Hand-over after the visit to an assembly machine builder.

They build round-table machines for small valves and need a flange-output cam indexer: a closed gearbox that turns the steady rotation of a horizontal shaft into steps and locked rests of a flange on top, which carries their dial. They would take 600 a year.

What it must do:
- Eight stations, 60 steps a minute, either direction, two shifts a day. Each rest lasts at least 0.2 s.
- Turn a loaded dial of 8 kg m².
- Carry 3,500 N downwards and 2,800 N sideways at the dial's seating face.
- Take a belt pull of 3,000 N at the middle of a shaft end.
- Stop each station within 30 arcseconds, with no free play at the dial.
- Leave a standing centre with a clear hole of 25 mm for air lines.
- Fit a space 300 mm wide along the shaft, 260 deep and 175 high, and weigh no more than 25 kg.
- Let no oil out. The hall is dusty.
- Let a fitter change the parts that wear against the cam without resetting the main bearings.

What it meets, all fixed on their machine:
- Dial: 90 mm centre bore, eight M8 screws on a 110 mm circle.
- Fixed tooling on the standing centre: eight M5 screws on 52 mm.
- Drive shaft: 60 mm above the base and 80 mm in front of the dial's axis. Both ends 20 mm across and 48 long, with 6 x 6 keys to DIN 6885; one is driven, the other carries a switch cam.
- Machine plate: four M8 bolts, 142 x 112 mm, centred on the dial's axis.
- Sensor brackets on the housing's top: eight M5 at 74/32 and 32/74 mm from the dial's axis, in all four quarters.

Our side is as usual for a gearbox maker: turning, milling, gear cutting, cylindrical grinding, sheet work and assembly in house; foundries, forges, moulders, heat treaters, platers and catalogue suppliers outside. We have no machine that grinds cam tracks.

---

**What the dial asks of the motion**

One input turn per step means 60 rpm at the shaft. I give 270° of the turn to motion and 90° to rest, so the rest lasts 0.25 s and the step 0.75 s. With 300° of motion the rest falls to 0.17 s, which is too short.

The modified sine law has a peak acceleration factor of 5.53. The dial then sees 5.53 x 0.785 rad / 0.75² = 7.7 rad/s², and 8 kg m² needs 62 N m. A 180° step would need 139 N m. I size for 80 N m.

**Which cam fits 80 mm from the dial's axis**

A barrel cam with rollers pointing down needs a pitch radius near 80 mm. Its roller wheel would be 182 mm across and cover the foot bolts, which lie 90 mm from the axis. Its rib also has parallel sides, so moving the cam closer cannot take out play.

A globoidal cam with radial rollers solves both. Eight rollers, 22 mm across, sit on a pitch radius of 45 mm. The cam is 90 mm across, 60 long and hollowed to follow the wheel. At rest two rollers straddle a rib that widens from about 9 mm at the crest to 19 mm at the roller tips. It locks the dial both ways, and closing the centre distance wedges it tight.

During a step, one roller crosses in a groove 0.3 mm wider than itself, so it touches one flank at a time. The leaving and entering rollers hold the wheel while it changes flanks. The peak pressure angle, at the roller tip, is atan(51 x 0.293 / 29) = 27°.

**Rollers and flanks**

62 N m at 45 mm is 1,370 N on one roller. Over 11 mm of contact that is 125 N/mm, or about 650 MPa against a flat flank; convex places see more. The 10 mm stud bends with 1,370 N x 7 mm, which gives 98 MPa. At 80 N m these become about 730 and 127 MPa. The mesh's preload adds to both; its force must still be calculated from the stiffness of the parts. The rollers are bought full-complement needle followers, pressed into the turret and locked by M4 set screws.

A track left as milled and then nitrided could not assure 30 arcseconds, which are only 45 mm x 0.000145 = 0.0065 mm at the rollers. The cam is therefore case-hardened 16MnCr5. We mill the track with 0.2 mm left on its flanks and grind the bore after hardening; an outside cam grinder then grinds the flanks from that bore. This raises the cam's price.

Stud holes and rollers get their limits from the same 0.0065 mm. A hole may lie 0.003 mm to either side of its place. A roller may run out by 0.003 mm, which shifts the dial's rest by 0.0015 mm at the rollers. Each set of eight is matched within 0.002 mm in diameter less needle play, since the preload takes up that play; this adds 0.0005 mm. Together that is 0.005 mm, and 0.0015 mm is left for the ground track and the turret's bearings.

**Closing the mesh**

The shaft's two bearings sit in holders bored 1 mm off centre. Curved slots let each holder turn 25° either way, which moves the shaft 1 x sin 25° = 0.42 mm. Three degrees past first contact add 0.05 mm of preload. Four M5 screws clamp each holder. Shims under the holders set bearing preload and centre the cam sideways.

**Carrying the dial round a standing centre**

A single crossed-roller bearing under the dial would leave the rollers about 45 mm below it, and 1,370 N there would rock the wheel with 62 N m. I use two taper bearings, one above and one below the rollers. Taking their load centres at the cones' lower faces, 65 mm apart, 2,800 N at the dial gives about 4,650 N above and 1,850 N below. The cam's push can add 600 N above or 800 N below. Through its taper, the upper bearing's side load also presses down on the lower one with about 1,500 N.

The lower cone sits on the foot of a fixed C45 tube, which takes the dial's weight into the housing floor. The upper cup sits in a retainer in the housing's top. A ground shim under the lower cone brings the rollers level with the cam's axis; another under the retainer sets preload.

The centre is a chain of fixed sizes. M5 screws on 52 mm need a 62 mm centre flange. Its seal is 85 mm outside, which leaves 2.5 mm of wall inside the dial's 90 mm pilot. The bore is 28 mm.

The output flange is separate from the turret, because the retainer cannot pass over a 140 mm flange. With the flange off, the output seal can be changed while bearings and mesh stay set.

**The drive shaft**

The belt bends the shaft most where 30 mm steps down to 25 mm: 3,000 N x 53 mm / 1,534 mm³ = 104 MPa before the notch effect. Hence tempered 42CrMo4 and a 2 mm fillet there, with 1.2 mm at the next step.

**One casting round everything**

A welded case would need the cam bay, bearing walls and bosses joined oil-tight. At 600 a year a grey iron sand casting pays for its pattern. It parts on the middle plane, has 1° of draft and uses one core. The cam bay's front, roof and floor are 8 to 10 mm thick. The 120 mm top opening passes the cam, whose diagonal is 108 mm. Two bracket holes lie over the cam bay; cast bosses beneath them leave a 3 mm floor.

**Oil, grease and seals**

Oil stands at the height of the cam's axis and wets cam, rollers and lower bearings. Two vents in the turret's hub let it rise through the lower output bearing. The upper bearing lies 37 mm higher, so it is greased from a nipple at the back. Lip seals close the four turning joints and O-rings the fixed ones; plugs and sight glass bring their own seals. Seal tracks are ground but not hardened. They run below 0.1 m/s, yet dust wears soft steel at any speed, so all four need induction hardening to 55 HRC, which the model doesn't have yet.

**Other processes and bought parts**

Shaft, turret, output flange, tube, centre flange, retainer, holders and access cover are turned from bar or thick tube. Bearing seats and seal tracks are ground, except in the holders, which are bored. Shims are laser cut and ground to the measured gap. Bearings, followers, seals, keys, locknut, screws and oil fittings come from catalogues; the followers are ordered to the limits above, which ordinary ones do not keep.

**Order of assembly**

1. Lower the cam through the top and push it forward. Slide the shaft through and tighten the locknut.
2. Fit input bearings, shims, holders and seals.
3. Lower the tube in and screw it down from below; add its shim and the lower cone.
4. With the cam at rest, lower the turret with its rollers astride the rib.
5. Fit the retainer, then preload the mesh.
6. Fit output seal, output flange, centre seal and centre flange.
7. Fit cover, plugs and drive keys, fill, leak test and run in.

**Check against the brief**

- Eight stations at 60 a minute, either way: met. Rest of 0.2 s: met, 0.25 s.
- Dial of 8 kg m²: needs 62 N m, sized for 80 without the mesh's preload, which must be added; flank pressure and life over two shifts to be tested.
- 3,500 N down and 2,800 N sideways: not shown yet. The design loads are 4,100 and 3,200 N; bearing life under them has to be worked out before release, then tested.
- Belt pull of 3,000 N: 104 MPa nominal; fatigue at fillets and keyseats to be tested, and the input bearings' life still to be calculated.
- 30 arcseconds: to be tested on every unit, and not assured. Stud holes and rollers may use 0.005 of the 0.0065 mm, and ordinary taper bearings can run out by more than the 0.0015 mm that is left; this is the design's main weakness. Before release it must be worked out whether more accurate bearings are enough, or whether the stud holes must be bored with the turret turning in its own bearings. The model has neither. Whether our milling holds 0.003 mm at the stud holes is to be tried as well, and whether a supplier can keep the rollers' limits is still open.
- No free play: the holders can close it; to be tested through a whole turn.
- Clear hole of 25 mm: met, 28.
- Space: met, 260 wide, 235 deep over the fittings, 155 high.
- 25 kg: estimated at 22 kg, to be weighed.
- No oil out, dusty hall: to be leak tested. The unhardened seal tracks will wear sooner than hard ones, so they must be hardened first; the seals are then to be tested in dust too.
- Changing worn parts: with the oil drained, rollers come out through a 52 mm opening at the back with the bearings untouched; to be tried by a fitter. A worn cam leaves only through the top, so the turret, the centre tube and the shaft must come out first, which disturbs the dial's bearings and the input bearings.
- Dial, tooling, shaft, foot and bracket sizes: met as given, with a 90 mm pilot and M8 on 110 mm; M5 on 52 mm; shaft at 60 and 80 mm, ends 20 x 48 mm with 6 x 6 keys; M8 bolts at 142 x 112 mm; M5 at 74/32 and 32/74 mm.

In ordinary running the motor should stop only during a rest, when the drive keys face the dial's axis; an emergency stop must act at once, even in mid-step. Our instructions therefore have the switch cam on the free shaft end mark the 90° of rest, and the control brake the motor as the rest begins. Slowed evenly from 60 rpm, the shaft takes 0.5 s to turn those 90°, so motor and brake must stop it in less. An emergency stop that halts the dial from its peak of 1.84 rad/s in under 8 x 1.84 / 80 = 0.18 s loads the mesh beyond 80 N m; a torque limiter or a slower brake must be settled on before release.

design.py (build123d, millimetres) builds the pieces and their assembly, and ends with product, the parts list, where each made piece names the folder of its shop programs. Its other words: bodies: what moves as one, the first standing still; joins: how the copies of a body hold; joints: a tree, each at 0 in the pose drawn; holds_by: the pair that keeps a setting, or hand, or load; stops: copies that meet at the end of a range; followers: pushed along until they touch; order: each copy with the way it comes from, and how far; show: about six seconds of the product at work; stands: false if it is held, hung or bolted down; mounted: what a wall, door or bench holds; pushed: stays until it is moved on; carries: the load of its use; yearly: how many are made in a year; spec: the ratings, loads, sizes and flows of such a product; fills: oil, gas, sand, potting or vacuum in a vessel, not drawn. Part 1 of 2:

FILE: design.py
"""Table-type globoidal cam indexer, size 80: eight stops, 270 degrees of motion, fixed hollow centre."""
from math import cos, pi, radians, sin, tan

from build123d import *


# Layout and motion
CENTRES, AXIS_Z = 80, 60
STOPS, MOTION = 8, 270  # stations, and cam degrees for each step
STEP, DWELL = 360 / STOPS, 360 - MOTION

# Standard sizes
G14, G12 = 13.16, 20.96  # ISO 228 G1/4 and G1/2
PITCH = {4: 0.7, 5: 0.8, 6: 1, 8: 1.25, 35: 1.5, G14: 1.337, G12: 1.814}
TAP_DRILL = {4: 3.3, 5: 4.2, 6: 5, 8: 6.8, G14: 11.8, G12: 19}
CLEARANCE = {4: 4.5, 5: 5.5, 6: 6.6, 8: 9}
COUNTERBORE = {4: 7.4, 5: 9.5, 6: 11, 8: 14}
CAP_HEAD = {4: (7, 3), 5: (8.5, 4), 6: (10, 5)}  # ISO 4762: head and key
RUN_OUT = 2  # drilled depth beyond a thread
CORD, GROOVE_W, GROOVE_DEPTH = 2, 3, 1.5  # O-rings, squeezed 25%
SHIM = 0.6  # ground to suit each unit, from 0.2 to 1.1
WASHER = (5.3, 10, 1)  # ISO 7089 M5
SLIP, LEAD_IN = 0.03, 0.8  # play of a spigot in its bore; chamfer of that bore
PUSH_FIT = 0.015  # g5 seats, for what is slid on by hand
INPUT_BEARING, LOWER_BEARING, UPPER_BEARING = (30, 47, 12), (45, 68, 15), (65, 90, 17)  # ISO 355 32906, 32909, 32913
JOURNAL_D, NECK_D, LOWER_SEAT_D, UPPER_SEAT_D = 30.015, 65.02, 67.97, 89.98  # m5 under cones, P7 and N7 round cups
CAGE_ROOM, CUP_SHOULDER = 3, 3
INPUT_SEAL, OUTPUT_SEAL, CENTRE_SEAL = (25, 37, 5), (80, 100, 7), (62, 85, 8)  # catalogue sizes in the form of DIN 3760 AS
LIP_LEAD = (4, 3.5)  # cone that opens a lip: less in diameter, and length

# Housing, outside
HALF, HEIGHT, FOOT_H = 80, 120, 15
PAD, PAD_ROOT, PAD_BEVEL, GUSSET = 40, 72, 2.5, (7, 3.5)
BLOCK_FRONT = -84
FOOT_CORNER = (13, 9.5)
BOX_HALF, BOX_H, BOX_FRONT, BOX_R = 62, 116, -139, 6
TOP_HOLE, TOP_THREAD, TOP_DRILLED = (74, 32), 7.5, 9  # flat-bottomed
FOOT_HOLE, SPOT_Z = (71, 56), 13
SLOPE = tan(radians(1))  # draft from the parting at x = 0
STOCK = 2.5  # cast on, and machined off

# Housing, inside and seats
ROOM_D, FLOOR_Z, CORE_R = 115, 12, 4
BAY_HALF, BAY_FRONT, BAY_BACK, BAY_H = 37, -131, -38, 100  # 5 clear of the cam, for a core that shifts
BOSS_D, BOSS_ROOT_D, BOSS_H, BOSS_Z = 12, 24, 3, 108  # under the two bracket holes over the cam, to keep them blind
SEAT_D, SEAT_Z = 80, 14
OPENING_D, OPENING_Z, LEDGE_D, LEDGE_Z, BEAD_D, BEAD_Z = 120, 96, 150.5, 115, 130, 107
RECESS_D, RECESS_X = 77, 51.5
PORT_X, BREATHER_Z, DRAIN_Z, PORT_THREAD, PORT_DEPTH = 29, 101, 18.5, 13, 37
GREASE_Z, GREASE_DEPTH = 106.5, 21

# Input shaft and its DIN 6885 keys (width, height, length, depth of seat)
SHAFT_END, SHOULDER_X, END_D, STEP_D, SHAFT_BEVEL, STEP_BEVEL = 130, 82, 20, 25, 1.5, 1.2
DRIVE_KEY, DRIVE_KEY_X = (6, 6, 40, 3.5), 106
KEY_GRIP = 0.02  # P9 keyseats
CAM_KEY, CAM_KEY_X = (10, 8, 40, 5), -2
CAM_BORE, COLLAR_D, COLLAR_X, BEARING_X = 36, 43, 36, 41
CUP_X = BEARING_X + INPUT_BEARING[2]
CAM_SEAT_D = CAM_BORE - 0.005  # ground to suit its cam
NUT_THREAD, NUT_D, NUT_W, RELIEF_D, RELIEF_X = 35, 52, 9, 32.6, (26.5, 29.5)
# Against fatigue under the belt's pull: diameter, place, radius
SHAFT_FILLETS = [(d, way * x, radius) for d, x, radius in ((END_D, SHOULDER_X, 1.2), (STEP_D, CUP_X, 2)) for way in (1, -1)]

# Cam and followers: modified sine, pressure angle up to 21 degrees at mid roller; radii from the turret's axis
CAM_D, CAM_HALF, THROAT_R = 90, 30, 40
CAM_KEYWAY_TOP = CAM_BORE / 2 + 3.3  # DIN 6885
ROLLER_D, ROLLER_W, ROLLER_END, STUD_D, STUD_L, FLAT_R = 22, 12, 51, 10, 14, 38
STUD_HOLE, FLAT_D = STUD_D - 0.02, ROLLER_D + 1
NOTCH, NOTCH_W, SET_SCREW_L = Plane((4.5, 0, -10.5), x_dir=(0, 1, 0), z_dir=(1, 0, 1)), 4.4, 12  # the stud's face for its set screw
TRACK_PLAY, ROOT_R = 0.3, 3  # behind each roller, which bears only toward the line of centres; corner of the track
HANDOVER = 1.5  # within these degrees of that line a roller changes flanks, while its two neighbours hold the turret
EASE, EASE_OVER = 0.1, 3  # lead-in at the rib's ends, and its turret degrees
SPANS = 108  # between the sections of the track in one step
LIP_Z, LIP_R, LIP_FROM, LIP_ARC = 17, 33, -135, 255  # the track is open-sided round the dwell

# Eccentric holders: turned in their slots, they wedge the rib between the rollers
ECCENTRIC, HOLDER_D, HOLDER_FLANGE_D, HOLDER_HUB_D, HOLDER_BORE = 1, 56, 76, 55, 32
HOLDER_X, HOLDER_RING_X, HOLDER_WEB_X, HOLDER_FLANGE_X, HOLDER_FACE_X = 40, 42.5, 55, 56, 61.5
HOLDER_PCD, SLOT_ARC, PIN_PCD, PIN_HOLE = 66, 50, 47, 4
PRELOAD = 3  # degrees past mid slot, where the mesh has lost its play

# Turret
HUB_D, HUB_Z, HUB_BORE, NECK_SHOULDER_D, NECK_TOP, NECK_PCD = 78, 33, 46, 73, 120, 55
LOWER_Z, UPPER_Z = 32, 97
LOWER_TOP, UPPER_TOP = LOWER_Z + LOWER_BEARING[2], UPPER_Z + UPPER_BEARING[2]
VEE_Z, VEE_DEPTH = 76, 3.5  # groove from which the set screws go in, within reach of the access opening
VENT_D, VENT_Z = 4, 85  # lets the air out of the hub, so that oil rises through the lower bearing
DAM_D, DAM_Z, DAM_TOP = 89.5, 91, UPPER_Z - CAGE_ROOM  # collar in the retainer's skirt, which keeps the grease in the upper bearing

# Output flange; with it off, the output seal is changed while bearings and mesh stay set
FLANGE_D, FLANGE_Z, FLANGE_TOP, PILOT_D, PILOT_TOP, BEVEL = 140, 125.5, 140, 90, 154, 1
DIAL_PCD, DIAL_HOLES, DIAL_THREAD = 110, 8, 10  # blind
LAND_Z, SOCKET_D, WELL_D, WELL_Z, DOWEL, DOWEL_DRILL = 115, 65, 66, 128, (5, 16), 4.8
NECK_SPIGOT_D, DOWEL_SEAT = SOCKET_D - PUSH_FIT, (DOWEL[0] - 0.02, DOWEL[1] / 2)

# Retainer of the upper bearing and the output seal
RING_D, RING_TOP = 150, 125
OUTPUT_SEAL_Z = RING_TOP - OUTPUT_SEAL[2]
RING_SPIGOT_D, RING_SPIGOT_Z, RING_GROOVE_Z, RING_PCD, RING_HEAD_Z = OPENING_D - SLIP, 103, 112.5, 130, 119.5
RING_Z, SKIRT_D, SKIRT_ROOT_D, SKIRT_BORE = 92, 96, 116, DAM_D + 1
RING_ANGLES = (-45, 0, 50)  # of its screws on each side: none over the cam, and it fits one way only
GREASE_D, GREASE_RISER_D, GREASE_R = 2.5, 3, 48  # passage from the nipple to the top of the bearing
GREASE_IN, GREASE_UP = RING_SPIGOT_D / 2 - GREASE_R, OUTPUT_SEAL_Z - GREASE_Z + RUN_OUT

# Fixed centre
CENTRE_D, CENTRE_TOP, CENTRE_BORE = 62, 155, 28
TOOL_PCD, TOOL_THREAD, CLAMP_PCD, CENTRE_HOLES, CLAMP_HEAD_Z = 52, 10, 37, 8, 149
TUBE_D, TUBE_Z, TUBE_TOP, TUBE_FLANGE_D, TUBE_FLANGE_TOP, TUBE_SHOULDER_D = 45, 1, 141, 78, 30, 53
CONE_SEAT_D, CENTRE_Z, CENTRE_GROOVE_Z = TUBE_D - PUSH_FIT, 134, 137
TUBE_SHOULDER_Z = LOWER_Z - SHIM  # the shim on it brings the followers level with the cam's axis
TUBE_SPIGOT_D, TUBE_PCD, TUBE_HEAD_Z, TUBE_RING_BORE = 40, 56, 6.5, 68
THREAD = {4: 10, 5: 11, 6: 10}  # tapped depth for the unit's own screws
HOLDER_THREAD = 10  # in flat-bottomed holes, which stay out of the oil

# Access cover, through which the followers are changed
COVER_D, COVER_T, COVER_SPIGOT_D, COVER_SPIGOT_L, COVER_GROOVE_Z, COVER_PCD = 74, 8.5, 52, 7, -3, 63

UP, DOWN = (Align.CENTER, Align.CENTER, Align.MIN), (Align.CENTER, Align.CENTER, Align.MAX)
FLIP = Rot(180, 0, 0)


def circle_of(d, count, start=0):
    """Evenly spaced (x, y) on a pitch circle."""
    angles = [radians(start + 360 * k / count) for k in range(count)]
    return [(d / 2 * cos(a), d / 2 * sin(a)) for a in angles]


def corners(x, y):
    return [(x, y), (-x, y), (-x, -y), (x, -y)]


# Hole patterns
TOP_HOLES = corners(*TOP_HOLE) + corners(*TOP_HOLE[::-1])
FOOT_HOLES = corners(*FOOT_HOLE)
HOLDER_SCREWS, COVER_SCREWS = (circle_of(d, 4, 45) for d in (HOLDER_PCD, COVER_PCD))
RING_SCREWS = [(way * x, y) for angle in RING_ANGLES for x, y in circle_of(RING_PCD, 1, angle) for way in (1, -1)]
JACK_HOLES, PIN_HOLES = (circle_of(d, 2, 90) for d in (RING_PCD, PIN_PCD))
FLANGE_SCREWS, DOWEL_HOLES = circle_of(NECK_PCD, STOPS), circle_of(NECK_PCD, 1, STEP / 2)
TUBE_SCREWS = circle_of(TUBE_PCD, 8)
CLAMP_SCREWS = circle_of(CLAMP_PCD, CENTRE_HOLES, 180 / CENTRE_HOLES)
TOOL_SCREWS = circle_of(TOOL_PCD, CENTRE_HOLES)
DIAL_SCREWS = circle_of(DIAL_PCD, DIAL_HOLES)
BREATHER, DRAIN, NIPPLE = (PORT_X, BREATHER_Z - AXIS_Z), (PORT_X, DRAIN_Z - AXIS_Z), (0, GREASE_Z - AXIS_Z)

# Planes, with z pointing out of the work
HOLDER_AXIS = Vector(0, -CENTRES, AXIS_Z - ECCENTRIC)
INPUT = Plane((0, -CENTRES, AXIS_Z), x_dir=(0, 1, 0), z_dir=(1, 0, 0))
SIDES = [Plane(HOLDER_AXIS, x_dir=(0, 0, 1), z_dir=(way, 0, 0)) for way in (1, -1)]
BACK = Plane((0, HALF, AXIS_Z), x_dir=(-1, 0, 0), z_dir=(0, 1, 0))
STATIONS = [Plane((x, y, AXIS_Z), x_dir=(0, 0, 1), z_dir=(x, y, 0)) for x, y in circle_of(2 * FLAT_R, STOPS, -90 - STEP / 2)]
NOTCHES = [Plane(Location(station) * Location(NOTCH)) for station in STATIONS]
SET_SCREW_DEPTH = NOTCH.to_local_coords(Vector(VEE_Z - VEE_DEPTH - AXIS_Z, 0, HUB_D / 2 - FLAT_R)).Z
VENTS = [Plane((x, y, VENT_Z), z_dir=(x, y, 0)) for x, y in circle_of(HUB_D, 2)]
GREASE_INLET = Plane((0, RING_SPIGOT_D / 2, GREASE_Z), z_dir=BACK.z_dir)


def ring_groove(d, z, inside=False):
    root = round(d) + (2 if inside else -2) * GROOVE_DEPTH
    return [(d, z - GROOVE_W / 2), (root, z - GROOVE_W / 2), (root, z + GROOVE_W / 2), (d, z + GROOVE_W / 2)]


def lip_lead(d, z):
    return [(d - LIP_LEAD[0], z), (d, z + LIP_LEAD[1])]


# Turned outlines, from the low end to the high one: (diameter, z, chamfer)
SHAFT_STUB = [(JOURNAL_D, BEARING_X), (JOURNAL_D, CUP_X, 0.3), (STEP_D, CUP_X), (STEP_D, SHOULDER_X, STEP_BEVEL), (END_D, SHOULDER_X), (END_D, SHAFT_END, SHAFT_BEVEL)]
THREAD_RELIEF = [(CAM_SEAT_D, RELIEF_X[0]), (RELIEF_D, RELIEF_X[0]), (RELIEF_D, RELIEF_X[1]), (NUT_THREAD, RELIEF_X[1])]
SHAFT_OUTSIDE = [
    *[(d, -x, *bevel) for d, x, *bevel in reversed(SHAFT_STUB)],
    (NUT_THREAD, -BEARING_X), (NUT_THREAD, -COLLAR_X), (COLLAR_D, -COLLAR_X, 1), (COLLAR_D, -CAM_HALF, 0.5), (CAM_SEAT_D, -CAM_HALF),
    *THREAD_RELIEF, (NUT_THREAD, BEARING_X, 0.8), *SHAFT_STUB]
CAM_OUTSIDE = [(CAM_D, -CAM_HALF, 0.5), (CAM_D, CAM_HALF, 0.5)]
CAM_INSIDE = [(CAM_BORE, -CAM_HALF, LEAD_IN), (CAM_BORE, CAM_HALF)]
INPUT_RELIEF, LOWER_RELIEF, UPPER_RELIEF = (b[1] - 2 * CUP_SHOULDER for b in (INPUT_BEARING, LOWER_BEARING, UPPER_BEARING))
INPUT_SEAL_X, CENTRE_SEAL_Z = HOLDER_FACE_X - INPUT_SEAL[2], PILOT_TOP - CENTRE_SEAL[2]
VEE = [(HUB_D, VEE_Z - VEE_DEPTH), (HUB_D - 2 * VEE_DEPTH, VEE_Z), (HUB_D, VEE_Z + VEE_DEPTH)]
TURRET_OUTSIDE = [
    (HUB_D, HUB_Z, BEVEL), *VEE, (HUB_D, DAM_Z), (DAM_D, DAM_Z, 0.3), (DAM_D, DAM_TOP, 0.3), (NECK_SHOULDER_D, DAM_TOP), (NECK_SHOULDER_D, UPPER_Z),
    (NECK_D, UPPER_Z), (NECK_D, UPPER_TOP), (NECK_SPIGOT_D, UPPER_TOP), (NECK_SPIGOT_D, NECK_TOP, 0.5)]
TURRET_INSIDE = [
    (LOWER_SEAT_D, HUB_Z, 0.5), (LOWER_SEAT_D, LOWER_TOP), (LOWER_RELIEF, LOWER_TOP),
    (LOWER_RELIEF, LOWER_TOP + CAGE_ROOM), (HUB_BORE, LOWER_TOP + CAGE_ROOM, BEVEL), (HUB_BORE, NECK_TOP)]
FLANGE_OUTSIDE = [
    *lip_lead(OUTPUT_SEAL[0], LAND_Z), (OUTPUT_SEAL[0], FLANGE_Z),
    (FLANGE_D, FLANGE_Z, 0.3), (FLANGE_D, FLANGE_TOP, BEVEL), (PILOT_D, FLANGE_TOP), (PILOT_D, PILOT_TOP, BEVEL)]
FLANGE_INSIDE = [
    (SOCKET_D, LAND_Z, 0.5), (SOCKET_D, NECK_TOP), (HUB_BORE, NECK_TOP), (HUB_BORE, WELL_Z), (WELL_D, WELL_Z),
    (WELL_D, CENTRE_SEAL_Z, BEVEL), (CENTRE_SEAL[1], CENTRE_SEAL_Z), (CENTRE_SEAL[1], PILOT_TOP, 0.5)]
TUBE_OUTSIDE = [
    (TUBE_SPIGOT_D - SLIP, TUBE_Z, BEVEL), (TUBE_SPIGOT_D - SLIP, SEAT_Z), (TUBE_FLANGE_D, SEAT_Z, 0.5), (TUBE_FLANGE_D, TUBE_FLANGE_TOP, BEVEL),
    (TUBE_SHOULDER_D, TUBE_FLANGE_TOP), (TUBE_SHOULDER_D, TUBE_SHOULDER_Z), (CONE_SEAT_D, TUBE_SHOULDER_Z), (CONE_SEAT_D, TUBE_TOP, LEAD_IN)]
TUBE_INSIDE = [(CENTRE_BORE, TUBE_Z, 0.5), (CENTRE_BORE, TUBE_TOP)]
CENTRE_OUTSIDE = [*lip_lead(CENTRE_D, CENTRE_Z), (CENTRE_D, CENTRE_TOP, 0.3)]
CENTRE_GROOVE = ring_groove(TUBE_D + SLIP, CENTRE_GROOVE_Z, inside=True)
CENTRE_INSIDE = [(TUBE_D + SLIP, CENTRE_Z, 0.3), *CENTRE_GROOVE, (TUBE_D + SLIP, TUBE_TOP), (CENTRE_BORE, TUBE_TOP), (CENTRE_BORE, CENTRE_TOP)]
RING_OUTSIDE = [
    (SKIRT_D, RING_Z), (SKIRT_ROOT_D, RING_SPIGOT_Z), (RING_SPIGOT_D, RING_SPIGOT_Z, 0.5), *ring_groove(RING_SPIGOT_D, RING_GROOVE_Z),
    (RING_SPIGOT_D, LEDGE_Z + SHIM), (RING_D, LEDGE_Z + SHIM, 0.5), (RING_D, RING_TOP, BEVEL)]
RING_INSIDE = [
    (SKIRT_BORE, RING_Z, 0.3), (SKIRT_BORE, UPPER_Z), (UPPER_SEAT_D, UPPER_Z + BEVEL), (UPPER_SEAT_D, UPPER_TOP), (UPPER_RELIEF, UPPER_TOP),
    (UPPER_RELIEF, OUTPUT_SEAL_Z), (OUTPUT_SEAL[1], OUTPUT_SEAL_Z), (OUTPUT_SEAL[1], RING_TOP, LEAD_IN)]
HOLDER_OUTSIDE = [
    (HOLDER_D - SLIP, HOLDER_X, 0.3), *ring_groove(HOLDER_D - SLIP, HOLDER_RING_X), (HOLDER_D - SLIP, RECESS_X + SHIM),
    (HOLDER_FLANGE_D, RECESS_X + SHIM, 0.3), (HOLDER_FLANGE_D, HOLDER_FLANGE_X, 0.3), (HOLDER_HUB_D, HOLDER_FLANGE_X), (HOLDER_HUB_D, HOLDER_FACE_X, 0.5)]
HOLDER_INSIDE = [
    (INPUT_BEARING[1], HOLDER_X, LEAD_IN), (INPUT_BEARING[1], CUP_X), (INPUT_RELIEF, CUP_X), (INPUT_RELIEF, HOLDER_WEB_X),
    (HOLDER_BORE, HOLDER_WEB_X), (HOLDER_BORE, INPUT_SEAL_X), (INPUT_SEAL[1], INPUT_SEAL_X), (INPUT_SEAL[1], HOLDER_FACE_X, LEAD_IN)]
COVER_OUTSIDE = [
    (COVER_SPIGOT_D - SLIP, -COVER_SPIGOT_L, BEVEL), *ring_groove(COVER_SPIGOT_D - SLIP, COVER_GROOVE_Z), (COVER_SPIGOT_D - SLIP, 0),
    (COVER_D, 0, 0.3), (COVER_D, COVER_T, BEVEL)]


def outline(outside, inside=()):
    """The closed half section (radius, z) of a turned piece, with its chamfers cut."""
    rows = [*outside, *reversed(inside or [(0, outside[0][1]), (0, outside[-1][1])])]
    points = [Vector(row[0] / 2, row[1]) for row in rows]
    path = []
    for k, (row, point) in enumerate(zip(rows, points)):
        neighbours = points[k - 1], points[(k + 1) % len(points)]
        path += [point + (p - point).normalized() * row[2] for p in neighbours] if len(row) > 2 else [point]
    return [(p.X, p.Y) for p in path]


def half_section(outside, inside=()):
    with BuildSketch(Plane.XZ) as sketch:
        Polygon(*outline(outside, inside), align=None)
    return sketch.sketch


def sink(d, depth):
    Cylinder(d / 2, depth, align=DOWN, mode=Mode.SUBTRACT)


def bored(d, depth):
    CounterSinkHole(d / 2, d / 2 + LEAD_IN, depth, 90)


def tapped(d, depth, drilled=None):
    sink(d, depth)
    sink(TAP_DRILL[d], drilled or depth + RUN_OUT)


def on(plane, points):
    return [Location(plane) * Pos(*point) for point in points]


def top(z):
    return Plane.XY.offset(z)


def under(z):
    return Plane((0, 0, z), x_dir=(1, 0, 0), z_dir=(0, 0, -1))


# Right half of the housing's plan, from front to back
BODY_PLAN = [
    (0, BLOCK_FRONT), (BOX_HALF, BLOCK_FRONT), (BOX_HALF, -PAD - GUSSET[1]), (BOX_HALF + GUSSET[0], -PAD), (HALF - PAD_BEVEL, -PAD),
    (HALF, PAD_BEVEL - PAD), (HALF, PAD), (PAD_ROOT, PAD), (PAD, PAD_ROOT), (PAD, HALF), (0, HALF)]
FOOT_PLAN = [
    (0, BLOCK_FRONT), (HALF - FOOT_CORNER[0], BLOCK_FRONT), (HALF, BLOCK_FRONT + FOOT_CORNER[1]),
    (HALF, HALF - FOOT_CORNER[1]), (HALF - FOOT_CORNER[0], HALF), (0, HALF)]


def oil_room(stock=0):
    """The cored hollow: a round room for the turret and a bay that the cam slides into."""
    with BuildPart() as room:
        with Locations((0, (BAY_FRONT + BAY_BACK) / 2, AXIS_Z)):
            Box(2 * BAY_HALF, BAY_BACK - BAY_FRONT, BAY_H)
        fillet(room.edges(), CORE_R + 1)
        with Locations(top(BEAD_Z)):  # a bead under the roof backs the retainer's O-ring
            Cylinder(BEAD_D / 2, HEIGHT, align=UP, mode=Mode.SUBTRACT)
        with Locations([(x, y, BOSS_Z) for x, y in TOP_HOLES if y < BAY_BACK]):
            Cone(BOSS_D / 2, BOSS_ROOT_D / 2, BOSS_H, align=UP, mode=Mode.SUBTRACT)
        with BuildPart(top(FLOOR_Z)) as well:
            Cylinder(ROOM_D / 2, HEIGHT, align=UP)
            fillet(well.edges().sort_by(Axis.Z)[0], CORE_R)
        Cone(SEAT_D / 2 + 2 * SEAT_Z, SEAT_D / 2 - 2 * stock, SEAT_Z + stock, align=UP, mode=Mode.SUBTRACT)
    return room.part


def drafted(plan):
    """Walls that run along the pull lean about their middle; the back gets its stock."""
    plan = [Vector(point) for point in plan]
    for k in range(len(plan) - 1):
        a, b = plan[k:k + 2]
        if a.Y == b.Y == HALF:
            plan[k], plan[k + 1] = a + (a - plan[k - 1]) * STOCK / (a - plan[k - 1]).Y, b + (0, STOCK + SLOPE * a.X)
        elif a.Y == b.Y:
            lean = Vector(0, SLOPE * abs(b.X - a.X) / 2)
            plan[k], plan[k + 1] = a - lean, b + lean
    return plan


def housing_casting():
    """Body, foot and cam box as cast, with stock on top, base and back."""
    crown = STOCK + SLOPE * HALF
    with BuildPart() as casting:
        for plan, height in ((BODY_PLAN, HEIGHT + STOCK), (FOOT_PLAN, FOOT_H)):
            with BuildPart():
                with BuildSketch():
                    Polygon(*drafted(plan), align=None)
                extrude(amount=2 * HEIGHT, both=True)
                with BuildSketch(Plane.XZ):
                    Polygon((0, -crown), (HALF, -STOCK), (HALF, height), (0, height + SLOPE * HALF), align=None)
                extrude(amount=2 * HALF, both=True, mode=Mode.INTERSECT)
        with BuildPart() as cam_box:
            for x, grow in ((0, SLOPE * BOX_HALF), (BOX_HALF, -SLOPE * BOX_HALF)):
                with BuildSketch(Plane.YZ.offset(x)), Locations((BOX_FRONT / 2, AXIS_Z)):
                    Rectangle(grow - BOX_FRONT, grow + BOX_H)
            loft(ruled=True)
            fillet(cam_box.edges().filter_by_position(Axis.X, 1, HALF), BOX_R)
        mirror(about=Plane.YZ)
    return casting.part


def make_housing():
    with BuildPart() as housing:
        add(housing_casting())
        for face in (top(HEIGHT), under(0), BACK):
            split(bisect_by=face, keep=Keep.BOTTOM)
        add(oil_room(), mode=Mode.SUBTRACT)
        # Top: retainer seat and bracket holes
        with Locations(top(HEIGHT)):
            sink(LEDGE_D, HEIGHT - LEDGE_Z)
        with Locations(top(LEDGE_Z)):
            bored(OPENING_D, LEDGE_Z - OPENING_Z)
        with Locations(on(top(LEDGE_Z), RING_SCREWS)):
            tapped(5, THREAD[5])
        with Locations(on(top(HEIGHT), TOP_HOLES)):
            tapped(5, TOP_THREAD, TOP_DRILLED)
        # Base: foot bolts and centre tube
        with Locations(on(top(FOOT_H), FOOT_HOLES)):
            CounterBoreHole(CLEARANCE[8] / 2, COUNTERBORE[8] / 2, FOOT_H - SPOT_Z, FOOT_H)
        with Locations(top(SEAT_Z)):
            bored(TUBE_SPIGOT_D, SEAT_Z)
        with Locations(on(under(0), TUBE_SCREWS)):
            CounterBoreHole(CLEARANCE[6] / 2, COUNTERBORE[6] / 2, TUBE_HEAD_Z, SEAT_Z)
        # Sides: sunk seats of the holders
        for side in SIDES:
            with Locations(side.offset(HALF)):
                sink(RECESS_D, HALF - RECESS_X)
            with Locations(side.offset(RECESS_X)):
                bored(HOLDER_D, RECESS_X)
            with Locations(on(side.offset(RECESS_X), HOLDER_SCREWS)):
                tapped(5, HOLDER_THREAD)
        with Locations(BACK):
            bored(COVER_SPIGOT_D, PORT_DEPTH)
        with Locations(on(BACK, COVER_SCREWS)):
            tapped(5, THREAD[5])
        with Locations(on(BACK, [BREATHER, DRAIN])):
            tapped(G14, PORT_THREAD, PORT_DEPTH)
        with Locations(on(BACK, [NIPPLE])):
            tapped(6, THREAD[6], GREASE_DEPTH)
    return housing.part


def modified_sine(t):
    """Travel and velocity at time t of a step, all as fractions."""
    k = 4 + pi
    if t > 0.5:
        travel, velocity = modified_sine(1 - t)
        return 1 - travel, velocity
    if t < 1 / 8:
        return (pi * t - sin(4 * pi * t) / 4) / k, pi * (1 - cos(4 * pi * t)) / k
    phase = (pi + 4 * pi * t) / 3
    return (2 + pi * t - 9 / 4 * sin(phase)) / k, pi * (1 - 3 * cos(phase)) / k


def follower_angle(cam_angle):
    """A follower's angle from the line of centres and its rate, at a cam angle counted from mid dwell."""
    turns, rest = divmod(cam_angle - DWELL / 2, 360)
    travel, velocity = modified_sine(min(rest / MOTION, 1))
    return STEP * (turns + travel - 0.5), velocity * STEP / MOTION


def blend(t):
    return sin(min(max(t, 0), 1) * pi / 2) ** 2


def track_section(cam_angle):
    """The lines along which a roller touches the two flanks, joined by the track's floor."""
    angle, rate = follower_angle(cam_angle)
    along = Vector(-cos(radians(angle)), 0, sin(radians(angle)))
    across = Vector(along.Z, 0, -along.X)

    def contact(radius, offset):
        centre = Vector(CENTRES, 0, 0) + along * radius
        normal = (across * centre.X - Vector(0, radius * rate, 0)).normalized()
        return (centre + normal * offset).rotate(Axis.Z, cam_angle)

    ease = EASE * blend((abs(angle) - STEP - HANDOVER) / EASE_OVER)
    sides = []
    for way in (1, -1):
        half = way * (ROLLER_D / 2 + ease + TRACK_PLAY * blend((1 + way * angle / HANDOVER) / 2))
        flank = [contact(FLAT_R + (ROLLER_END - FLAT_R) * k / 4, half) for k in range(5)]
        root = [contact(ROLLER_END + ROOT_R * sin(a), half - way * ROOT_R * (1 - cos(a))) for a in (pi / 4, pi / 2)]
        sides.append(flank + root)
    points = sides[0] + sides[1][::-1]
    with BuildLine() as line:
        add(Edge.make_spline(points[:5], parameters=range(5)))
        Spline(points[4:7])
        Line(points[6:8])
        Spline(points[7:10])
        add(Edge.make_spline(points[9:], parameters=range(5)))
        Line(points[-1], points[0])
    return line.wire()


def make_cam():
    with BuildPart() as cam:
        with BuildSketch(Plane.XZ):
            Polygon(*outline(CAM_OUTSIDE, CAM_INSIDE), align=None)
            with Locations((CENTRES, 0)):
                Circle(THROAT_R, mode=Mode.SUBTRACT)
        revolve(axis=Axis.Z)
        # A follower enters, rests, crosses, rests and leaves
        for middle in (0, 360):
            revolve(Face(track_section(middle - DWELL / 2)), Axis.Z, DWELL, mode=Mode.SUBTRACT)
        for middle in (-360, 0, 360):
            sections = [track_section(middle + DWELL / 2 + MOTION * k / SPANS) for k in range(SPANS + 1)]
            add(Solid.make_loft(sections), mode=Mode.SUBTRACT)
        # Without its outer lips the dwell lets the turret be lowered into mesh
        for turn in (Rot(0, 0, 0), FLIP):
            with BuildSketch(Plane(turn * Rot(0, 0, LIP_FROM) * Location(Plane.XZ))):
                with Locations((LIP_R, LIP_Z)):
                    Rectangle(ROLLER_D, ROLLER_D, align=Align.MIN)
            revolve(axis=Axis.Z.located(turn), revolution_arc=LIP_ARC, mode=Mode.SUBTRACT)
        Box(CAM_KEYWAY_TOP, CAM_KEY[0], 2 * CAM_HALF, align=(Align.MIN, Align.CENTER, Align.CENTER), mode=Mode.SUBTRACT)
    return cam.part


# Floors of the keyseats; all keys point at the middle of the dwell
CAM_KEYSEAT = Plane((CAM_BORE / 2 - CAM_KEY[3], 0, CAM_KEY_X), x_dir=(0, 0, 1), z_dir=(1, 0, 0))
DRIVE_KEYSEATS = [Plane((END_D / 2 - DRIVE_KEY[3], 0, way * DRIVE_KEY_X), x_dir=(0, 0, 1), z_dir=(1, 0, 0)) for way in (1, -1)]
KEYSEATS = [(CAM_KEYSEAT, CAM_KEY), *[(seat, DRIVE_KEY) for seat in DRIVE_KEYSEATS]]


def make_key(width, height, length, _seat):
    with BuildPart() as key:
        with BuildSketch():
            SlotOverall(length, width)
        extrude(amount=height)
    return key.part


def make_input_shaft():
    with BuildPart() as shaft:
        with BuildSketch(Plane.XZ) as section:
            Polygon(*outline(SHAFT_OUTSIDE), align=None)
            for d, x, radius in SHAFT_FILLETS:
                fillet(section.vertices().sort_by_distance((d / 2, x))[0], radius)
        revolve(axis=Axis.Z)
        for seat, (width, height, length, _) in KEYSEATS:
            with BuildSketch(seat):
                SlotOverall(length, width - KEY_GRIP)
            extrude(amount=height, mode=Mode.SUBTRACT)
    return shaft.part


def make_turret():
    with BuildPart() as turret:
        revolve(half_section(TURRET_OUTSIDE, TURRET_INSIDE), Axis.Z)
        with Locations(*STATIONS):
            Cylinder(FLAT_D / 2, ROLLER_W, align=UP, mode=Mode.SUBTRACT)
            sink(STUD_HOLE, FLAT_R / 2)
        with Locations([notch.offset(SET_SCREW_DEPTH) for notch in NOTCHES]):
            sink(4, SET_SCREW_DEPTH + RUN_OUT)
        with Locations(*VENTS):
            sink(VENT_D, FLAT_R / 2)
        with Locations(on(top(NECK_TOP), FLANGE_SCREWS)):
            tapped(5, THREAD[5])
        with Locations(on(top(NECK_TOP), DOWEL_HOLES)):
            sink(*DOWEL_SEAT)
            sink(DOWEL_DRILL, DOWEL_SEAT[1] + RUN_OUT)
    return turret.part


def make_output_flange():
    with BuildPart() as flange:
        revolve(half_section(FLANGE_OUTSIDE, FLANGE_INSIDE), Axis.Z)
        with Locations(on(top(WELL_Z), FLANGE_SCREWS)):
            sink(CLEARANCE[5], WELL_Z - NECK_TOP)
        with Locations(on(top(WELL_Z), DOWEL_HOLES)):
            sink(DOWEL[0], WELL_Z - NECK_TOP)
        with Locations(on(top(FLANGE_TOP), DIAL_SCREWS)):
            tapped(8, DIAL_THREAD)
    return flange.part


def make_centre_tube():
    with BuildPart() as tube:
        revolve(half_section(TUBE_OUTSIDE, TUBE_INSIDE), Axis.Z)
        with BuildSketch(top(SEAT_Z)):
            Circle((TUBE_RING_BORE + CORD + GROOVE_W) / 2)
            Circle((TUBE_RING_BORE + CORD - GROOVE_W) / 2, mode=Mode.SUBTRACT)
        extrude(amount=GROOVE_DEPTH, mode=Mode.SUBTRACT)
        with Locations(on(under(SEAT_Z), TUBE_SCREWS)):
            tapped(6, THREAD[6])
        with Locations(on(top(TUBE_TOP), CLAMP_SCREWS)):
            tapped(4, THREAD[4])
    return tube.part


def make_centre_flange():
    with BuildPart() as flange:
        revolve(half_section(CENTRE_OUTSIDE, CENTRE_INSIDE), Axis.Z)
        with Locations(on(top(CENTRE_TOP), CLAMP_SCREWS)):
            CounterBoreHole(CLEARANCE[4] / 2, COUNTERBORE[4] / 2, CENTRE_TOP - CLAMP_HEAD_Z)
        with Locations(on(top(CENTRE_TOP), TOOL_SCREWS)):
            tapped(5, TOOL_THREAD)
    return flange.part


def make_seal_retainer():
    with BuildPart() as ring:
        revolve(half_section(RING_OUTSIDE, RING_INSIDE), Axis.Z)
        with Locations(on(top(RING_TOP), RING_SCREWS)):
            CounterBoreHole(CLEARANCE[5] / 2, COUNTERBORE[5] / 2, RING_TOP - RING_HEAD_Z)
        with Locations(on(top(RING_TOP), JACK_HOLES)):
            sink(5, RING_TOP - LEDGE_Z)
        with Locations(GREASE_INLET):
            sink(GREASE_D, GREASE_IN)
        with Locations((0, GREASE_R, OUTPUT_SEAL_Z)):
            sink(GREASE_RISER_D, GREASE_UP)
    return ring.part


def make_eccentric_holder():
    with BuildPart() as holder:
        revolve(half_section(HOLDER_OUTSIDE), Axis.Z)
        with Locations(on(under(HOLDER_X), [(ECCENTRIC, 0)])):
            bored(INPUT_BEARING[1], CUP_X - HOLDER_X)
            CounterBoreHole(HOLDER_BORE / 2, INPUT_RELIEF / 2, HOLDER_WEB_X - HOLDER_X)
        with Locations((ECCENTRIC, 0, HOLDER_FACE_X)):
            bored(*INPUT_SEAL[1:])
        with Locations(on(top(HOLDER_FACE_X), PIN_HOLES)):
            sink(PIN_HOLE, PIN_HOLE)
        with BuildSketch(top(HOLDER_FLANGE_X)):
            with BuildLine(mode=Mode.PRIVATE):
                slot = CenterArc((0, 0), HOLDER_PCD / 2, 45 - SLOT_ARC / 2, SLOT_ARC)
            with PolarLocations(0, len(HOLDER_SCREWS)):
                SlotArc(slot, CLEARANCE[5])
        extrude(amount=RECESS_X - HOLDER_FLANGE_X, mode=Mode.SUBTRACT)
    return holder.part


def make_access_cover():
    with BuildPart() as cover:
        revolve(half_section(COVER_OUTSIDE), Axis.Z)
        Hole(G12 / 2)
        with Locations(COVER_SCREWS):
            Hole(CLEARANCE[5] / 2)
    return cover.part


# Shims: outside, bore, screw hole, places
HOLDER_SHIM = (HOLDER_FLANGE_D, HOLDER_D + 1, CLEARANCE[5], HOLDER_SCREWS)
RETAINER_SHIM = (RING_D - 1, OPENING_D + 1, CLEARANCE[5], RING_SCREWS + JACK_HOLES)
TURRET_SHIM = (TUBE_SHOULDER_D, TUBE_D + 1, None, [])


def make_shim(outside, bore, hole, places):
    with BuildPart() as shim:
        with BuildSketch():
            Circle(outside / 2)
            Circle(bore / 2, mode=Mode.SUBTRACT)
            if places:
                with Locations(places):
                    Circle(hole / 2, mode=Mode.SUBTRACT)
        extrude(amount=SHIM)
    return shim.part


def make_holder_shim():
    return make_shim(*HOLDER_SHIM)


def make_retainer_shim():
    return make_shim(*RETAINER_SHIM)


def make_turret_shim():
    return make_shim(*TURRET_SHIM)


# Bought parts
def turned(outside, inside=()):
    with BuildPart() as part:
        revolve(half_section(outside, inside), Axis.Z)
    return part.part


def make_bearing(bore, outside, width):
    """Cone with its rollers, and cup, of a tapered roller bearing; the cone's back face is at z = 0."""
    big, small, lip = outside - 3, outside - 8, width / 4
    cone = turned([(small, 0), (big, lip), (small, width)], [(bore, 0, 0.6), (bore, width, 0.3)])
    cup = turned([(outside, lip, 0.3), (outside, width, 0.6)], [(big + 0.06, lip), (small + 0.06, width)])
    return cone, cup


def make_seal(bore, outside, width):
    """Lip seal, open toward the oil at z = 0."""
    return turned([(outside, 0, 0.5), (outside, width)], [
        (outside - 3, 0), (outside - 3, width - 2), (bore + 4, width - 2), (bore + 4, 1), (bore + 1, 1), (bore - 0.4, 2), (bore + 1, 4), (bore, width)])


def make_o_ring(bore):
    with BuildPart() as ring:
        Torus((bore + CORD) / 2, CORD / 2)
    return ring.part


def make_follower():
    """Stud with its needles, notch and puller hole, and outer shell."""
    collar, end = ROLLER_END - ROLLER_W - FLAT_R, ROLLER_END - FLAT_R
    with BuildPart() as stud:
        add(turned([(STUD_D, -STUD_L, 0.5), (STUD_D, 0), (18, 0), (18, collar - 0.1), (16, collar - 0.1), (16, end - 1), (18, end - 1), (18, end)]))
        with Locations(NOTCH):
            Box(STUD_D, NOTCH_W, NOTCH_W, align=UP, mode=Mode.SUBTRACT)
        with Locations(top(end)):
            sink(6, 8)
    shell = turned([(ROLLER_D, collar, 0.3), (ROLLER_D, end, 0.3)], [(16.04, collar), (16.04, end - 1.1), (18.2, end - 1.1), (18.2, end)])
    return stud.part, shell


def with_hexagon(body, across, z, height, mode):
    with BuildPart() as part:
        add(body)
        with BuildSketch(top(z)):
            RegularPolygon(across / 2, 6, major_radius=False)
        extrude(amount=height, mode=mode)
    return part.part


def make_screw(d, length):
    head, key = CAP_HEAD[d]
    return with_hexagon(turned([(d, -length, 0.5), (d, 0), (head, 0), (head, d, 0.4)]), key, d, -0.55 * d, Mode.SUBTRACT)


def make_washer(bore, outside, thickness):
    return turned([(outside, 0), (outside, thickness)], [(bore, 0), (bore, thickness)])


def make_set_screw():
    return with_hexagon(turned([(4, -SET_SCREW_L, 0.5), (4, 0)]), 2, 0, -2.3, Mode.SUBTRACT)


def make_locknut():
    with BuildPart() as nut:  # KMK7: diameter and slots of ISO 2982 KM7, wider for its locking insert
        revolve(half_section([(NUT_D, 0, 1), (NUT_D, NUT_W, 0.5)], [(NUT_THREAD, 0), (NUT_THREAD, NUT_W)]), Axis.Z)
        with PolarLocations(NUT_D / 2, 4):
            Box(4, 5, NUT_W, align=UP, mode=Mode.SUBTRACT)
    return nut.part


def make_dowel(d, length):
    return turned([(d, 0, 0.5), (d, length, 0.5)])


def make_grease_nipple():
    return with_hexagon(turned([(6, -5.5, 0.5), (6, 3), (4.5, 5.5), (6.5, 7.5), (4.5, 10)]), 7, 0, 3, Mode.ADD)


def make_drain_plug():
    return with_hexagon(turned([(G14, -10, 1), (G14, 0), (18, 0), (18, 4, 0.5)]), 6, 4, -5, Mode.SUBTRACT)


def make_breather():
    return with_hexagon(turned([(G14, -10, 1), (G14, 8), (17, 8), (17, 14, 2)]), 17, 0, 6, Mode.ADD)


def make_sight_glass():
    with BuildPart() as glass:
        add(with_hexagon(turned([(G12, -10, 1), (G12, 0), (28, 0), (28, 2)]), 24, 2, 5, Mode.ADD))
        with Locations(top(7)):
            sink(18, 2)
    return glass.part

if __name__ == "__main__":
    shaft_at, back = Location(INPUT), Location(BACK)
    sides = [Location(side) for side in SIDES]
    input_cone, input_cup = make_bearing(*INPUT_BEARING)
    lower_cone, lower_cup = make_bearing(*LOWER_BEARING)
    upper_cone, upper_cup = make_bearing(*UPPER_BEARING)
    holder, holder_shim, holder_ring = make_eccentric_holder(), make_holder_shim(), make_o_ring(HOLDER_D - 2 * GROOVE_DEPTH)
    (stud, shell), set_screw, drive_key, input_seal = make_follower(), make_set_screw(), make_key(*DRIVE_KEY), make_seal(*INPUT_SEAL)
    m4x16, m5x14, m5x16, m6x16 = (make_screw(*size) for size in ((4, 16), (5, 14), (5, 16), (6, 16)))
    washer = make_washer(*WASHER)
    assembly = Compound(children=[
        Pos() * make_housing(),  # Housing-1
        shaft_at * make_input_shaft(),  # Input shaft-1
        shaft_at * make_cam(),  # Cam-1
        shaft_at * Location(CAM_KEYSEAT) * make_key(*CAM_KEY),  # Cam key-1
        shaft_at * Pos(0, 0, CAM_HALF) * make_locknut(),  # Locknut-1
        *[shaft_at * Location(seat) * drive_key for seat in DRIVE_KEYSEATS],  # Drive key
        *[side * Pos(ECCENTRIC, 0, BEARING_X) * input_cone for side in sides],  # Input bearing cone
        *[side * Pos(ECCENTRIC, 0, BEARING_X) * input_cup for side in sides],  # Input bearing cup
        *[side * holder for side in sides],  # Eccentric holder
        *[Location(side.offset(RECESS_X)) * holder_shim for side in SIDES],  # Holder shim
        *[side * Pos(0, 0, HOLDER_RING_X) * holder_ring for side in sides],  # Holder O-ring
        *[side * Pos(ECCENTRIC, 0, INPUT_SEAL_X) * input_seal for side in sides],  # Input seal
        *[place * washer for side in SIDES for place in on(side.offset(HOLDER_FLANGE_X), HOLDER_SCREWS)],  # Holder washer
        *[place * m5x14 for side in SIDES for place in on(side.offset(HOLDER_FLANGE_X + WASHER[2]), HOLDER_SCREWS)],  # Holder screw
        Pos() * make_centre_tube(),  # Centre tube-1
        Pos(0, 0, SEAT_Z + GROOVE_DEPTH / 2) * make_o_ring(TUBE_RING_BORE),  # Tube O-ring-1
        *[place * m6x16 for place in on(under(TUBE_HEAD_Z), TUBE_SCREWS)],  # Tube screw
        Pos() * make_seal_retainer(),  # Seal retainer-1
        Pos(0, 0, RING_GROOVE_Z) * make_o_ring(OPENING_D - 2 * GROOVE_DEPTH),  # Retainer O-ring-1
        Pos(0, 0, OUTPUT_SEAL_Z) * make_seal(*OUTPUT_SEAL),  # Output seal-1
        Pos(0, 0, LEDGE_Z) * make_retainer_shim(),  # Retainer shim-1
        *[place * m5x14 for place in on(top(RING_HEAD_Z), RING_SCREWS)],  # Retainer screw
        Pos() * make_turret(),  # Turret-1
        *[Location(station) * stud for station in STATIONS],  # Follower stud
        *[Location(station) * shell for station in STATIONS],  # Follower roller
        *[Location(notch.offset(SET_SCREW_L)) * set_screw for notch in NOTCHES],  # Set screw
        Pos(0, 0, TUBE_SHOULDER_Z) * make_turret_shim(),  # Turret shim-1
        Pos(0, 0, LOWER_Z) * lower_cone,  # Lower bearing cone-1
        Pos(0, 0, LOWER_Z) * lower_cup,  # Lower bearing cup-1
        Pos(0, 0, UPPER_Z) * upper_cone,  # Upper bearing cone-1
        Pos(0, 0, UPPER_Z) * upper_cup,  # Upper bearing cup-1
        Pos() * make_output_flange(),  # Output flange-1
        Pos(*DOWEL_HOLES[0], NECK_TOP - DOWEL_SEAT[1]) * make_dowel(*DOWEL),  # Flange dowel-1
        *[place * m5x16 for place in on(top(WELL_Z), FLANGE_SCREWS)],  # Flange screw
        Pos() * make_centre_flange(),  # Centre flange-1
        Pos(0, 0, CENTRE_GROOVE_Z) * make_o_ring(TUBE_D),  # Centre O-ring-1
        *[place * m4x16 for place in on(top(CLAMP_HEAD_Z), CLAMP_SCREWS)],  # Centre screw
        Pos(0, 0, CENTRE_SEAL_Z) * make_seal(*CENTRE_SEAL),  # Centre seal-1
        back * make_access_cover(),  # Access cover-1
        back * Pos(0, 0, COVER_GROOVE_Z) * make_o_ring(COVER_SPIGOT_D - 2 * GROOVE_DEPTH),  # Cover O-ring-1
        *[place * m5x16 for place in on(BACK.offset(COVER_T), COVER_SCREWS)],  # Cover screw
        back * Pos(0, 0, COVER_T) * make_sight_glass(),  # Sight glass-1
        back * Pos(*BREATHER) * make_breather(),  # Breather-1
        back * Pos(*DRAIN) * make_drain_plug(),  # Drain plug-1
        back * Pos(*NIPPLE) * make_grease_nipple(),  # Grease nipple-1
    ])


def copies(name, count, first=1):
    return [f"{name}-{k}" for k in range(first, first + count)]


def thread(d, start, end, male=True):
    return [{"male": male, "d": d, "pitch": PITCH[d], "from": [0, 0, start], "to": [0, 0, end]}]


def bought(name, material="steel C45", finish="steel", **more):
    return {"bought": name, "material": material, "finish": finish, **more}


def put(names, way, travel):
    return {"put": names, "from": way, "travel": travel}


ABOVE, BELOW, BEHIND, RIGHT, LEFT = [0, 0, 1], [0, 0, -1], [0, 1, 0], [1, 0, 0], [-1, 0, 0]
PAINT = "#b9b9b0 paint"
SLOT_END = -SLOT_ARC / 2 - 0.4  # with the play of a screw in its slot

product = {
    "name": "Table-type globoidal cam indexer, size 80",
    "yearly": 600,
    "pieces": {
        "Housing": {"folder": "housing", "material": "cast iron", "finish": PAINT},
        "Input shaft": {"folder": "input_shaft", "material": "alloy steel 42CrMo4", "finish": "steel", "threads": thread(NUT_THREAD, RELIEF_X[1], BEARING_X)},
        # Milled with stock on the flanks, case-hardened, then ground: the bore in house, the flanks by an outside cam grinder
        "Cam": {"folder": "cam", "material": "alloy steel 16MnCr5", "finish": "steel"},
        "Turret": {"folder": "turret", "material": "alloy steel 42CrMo4", "finish": "steel"},
        "Output flange": {"folder": "output_flange", "material": "alloy steel 42CrMo4", "finish": "steel"},
        "Centre tube": {"folder": "centre_tube", "material": "steel C45", "finish": "steel"},
        "Centre flange": {"folder": "centre_flange", "material": "steel C45", "finish": "steel"},
        "Seal retainer": {"folder": "seal_retainer", "material": "steel C45", "finish": "steel"},
        "Eccentric holder": {"folder": "eccentric_holder", "material": "ductile iron GJS-600", "finish": "steel"},
        "Access cover": {"folder": "access_cover", "material": "cast iron", "finish": PAINT},
        "Holder shim": {"folder": "holder_shim", "material": "steel DC01", "finish": "steel"},
        "Retainer shim": {"folder": "retainer_shim", "material": "steel DC01", "finish": "steel"},
        "Turret shim": {"folder": "turret_shim", "material": "steel DC01", "finish": "steel"},
        **{f"{name} bearing {ring}": bought(f"tapered roller bearing {number}", "bearing steel 100Cr6")
           for name, number in (("Input", 32906), ("Lower", 32909), ("Upper", 32913)) for ring in ("cone", "cup")},
        **{f"{name} seal": bought("radial lip seal AS {}x{}x{}".format(*size), "rubber NBR", "black rubber")
           for name, size in (("Input", INPUT_SEAL), ("Output", OUTPUT_SEAL), ("Centre", CENTRE_SEAL))},
        **{f"Follower {part}": bought("full-complement needle cam follower 22 x 12, notched stud 10", "bearing steel 100Cr6") for part in ("stud", "roller")},
        "Cam key": bought("parallel key DIN 6885 A 10x8x40"),
        "Drive key": bought("parallel key DIN 6885 A 6x6x40"),
        "Locknut": bought("self-locking slotted shaft nut M35x1.5, size KMK7", threads=thread(NUT_THREAD, 0, NUT_W, male=False)),
        "Sight glass": bought("oil sight glass G1/2 with seal", "PA6", "clear", threads=thread(G12, 0, -10)),
        "Breather": bought("filler and breather plug G1/4 with seal", "brass C360", "brass", threads=thread(G14, 0, -10)),
        "Drain plug": bought("magnetic drain plug G1/4 with seal", finish="zinc steel", threads=thread(G14, 0, -10)),
        "Grease nipple": bought("grease nipple DIN 71412 A M6", finish="zinc steel", threads=thread(6, 0, -5.5)),
        "Flange dowel": {"bought": "ISO2338 5x16"},
        "Holder O-ring": {"bought": "ORING 53x2"},
        "Tube O-ring": {"bought": "ORING 68x2"},
        "Retainer O-ring": {"bought": "ORING 117x2"},
        "Centre O-ring": {"bought": "ORING 45x2"},
        "Cover O-ring": {"bought": "ORING 49x2"},
        "Holder washer": {"bought": "ISO7089 M5"},
        "Holder screw": {"bought": "ISO4762 M5x14"},
        "Tube screw": {"bought": "ISO4762 M6x16"},
        "Retainer screw": {"bought": "ISO4762 M5x14"},
        "Flange screw": {"bought": "ISO4762 M5x16"},
        "Centre screw": {"bought": "ISO4762 M4x16"},
        "Cover screw": {"bought": "ISO4762 M5x16"},
        "Set screw": {"bought": "ISO4026 M4x12"},
    },
    "bodies": {
        "housing": ["Housing-1"],
        # The two holders are turned one at a time, by the same angle
        "holders": [copy for name in ("Eccentric holder", "Input bearing cup", "Input seal", "Holder O-ring") for copy in copies(name, 2)],
        "camshaft": ["Input shaft-1", "Cam-1", "Cam key-1", "Locknut-1", *copies("Drive key", 2), *copies("Input bearing cone", 2)],
        "turret": ["Turret-1", *copies("Follower stud", STOPS), *copies("Set screw", STOPS), "Lower bearing cup-1", "Upper bearing cone-1",
                   "Output flange-1", "Flange dowel-1", *copies("Flange screw", STOPS), "Centre seal-1"],
        **{f"roller {k}": [f"Follower roller-{k}"] for k in range(1, STOPS + 1)},
    },
    "joins": [
        *[[key, "Input shaft-1", "press"] for key in ("Cam key-1", *copies("Drive key", 2))],
        *[[cone, "Input shaft-1", "press"] for cone in copies("Input bearing cone", 2)],
        # The seals are drawn without the 0.3 by which their rubber cases are oversize
        *[[f"Input seal-{k}", f"Eccentric holder-{k}", "press"] for k in (1, 2)],
        *[[part, "Turret-1", "press"] for part in ("Lower bearing cup-1", "Upper bearing cone-1", "Flange dowel-1", *copies("Follower stud", STOPS))],
        *[[part, "Seal retainer-1", "press"] for part in ("Upper bearing cup-1", "Output seal-1")],
        ["Centre seal-1", "Output flange-1", "press"],
    ],
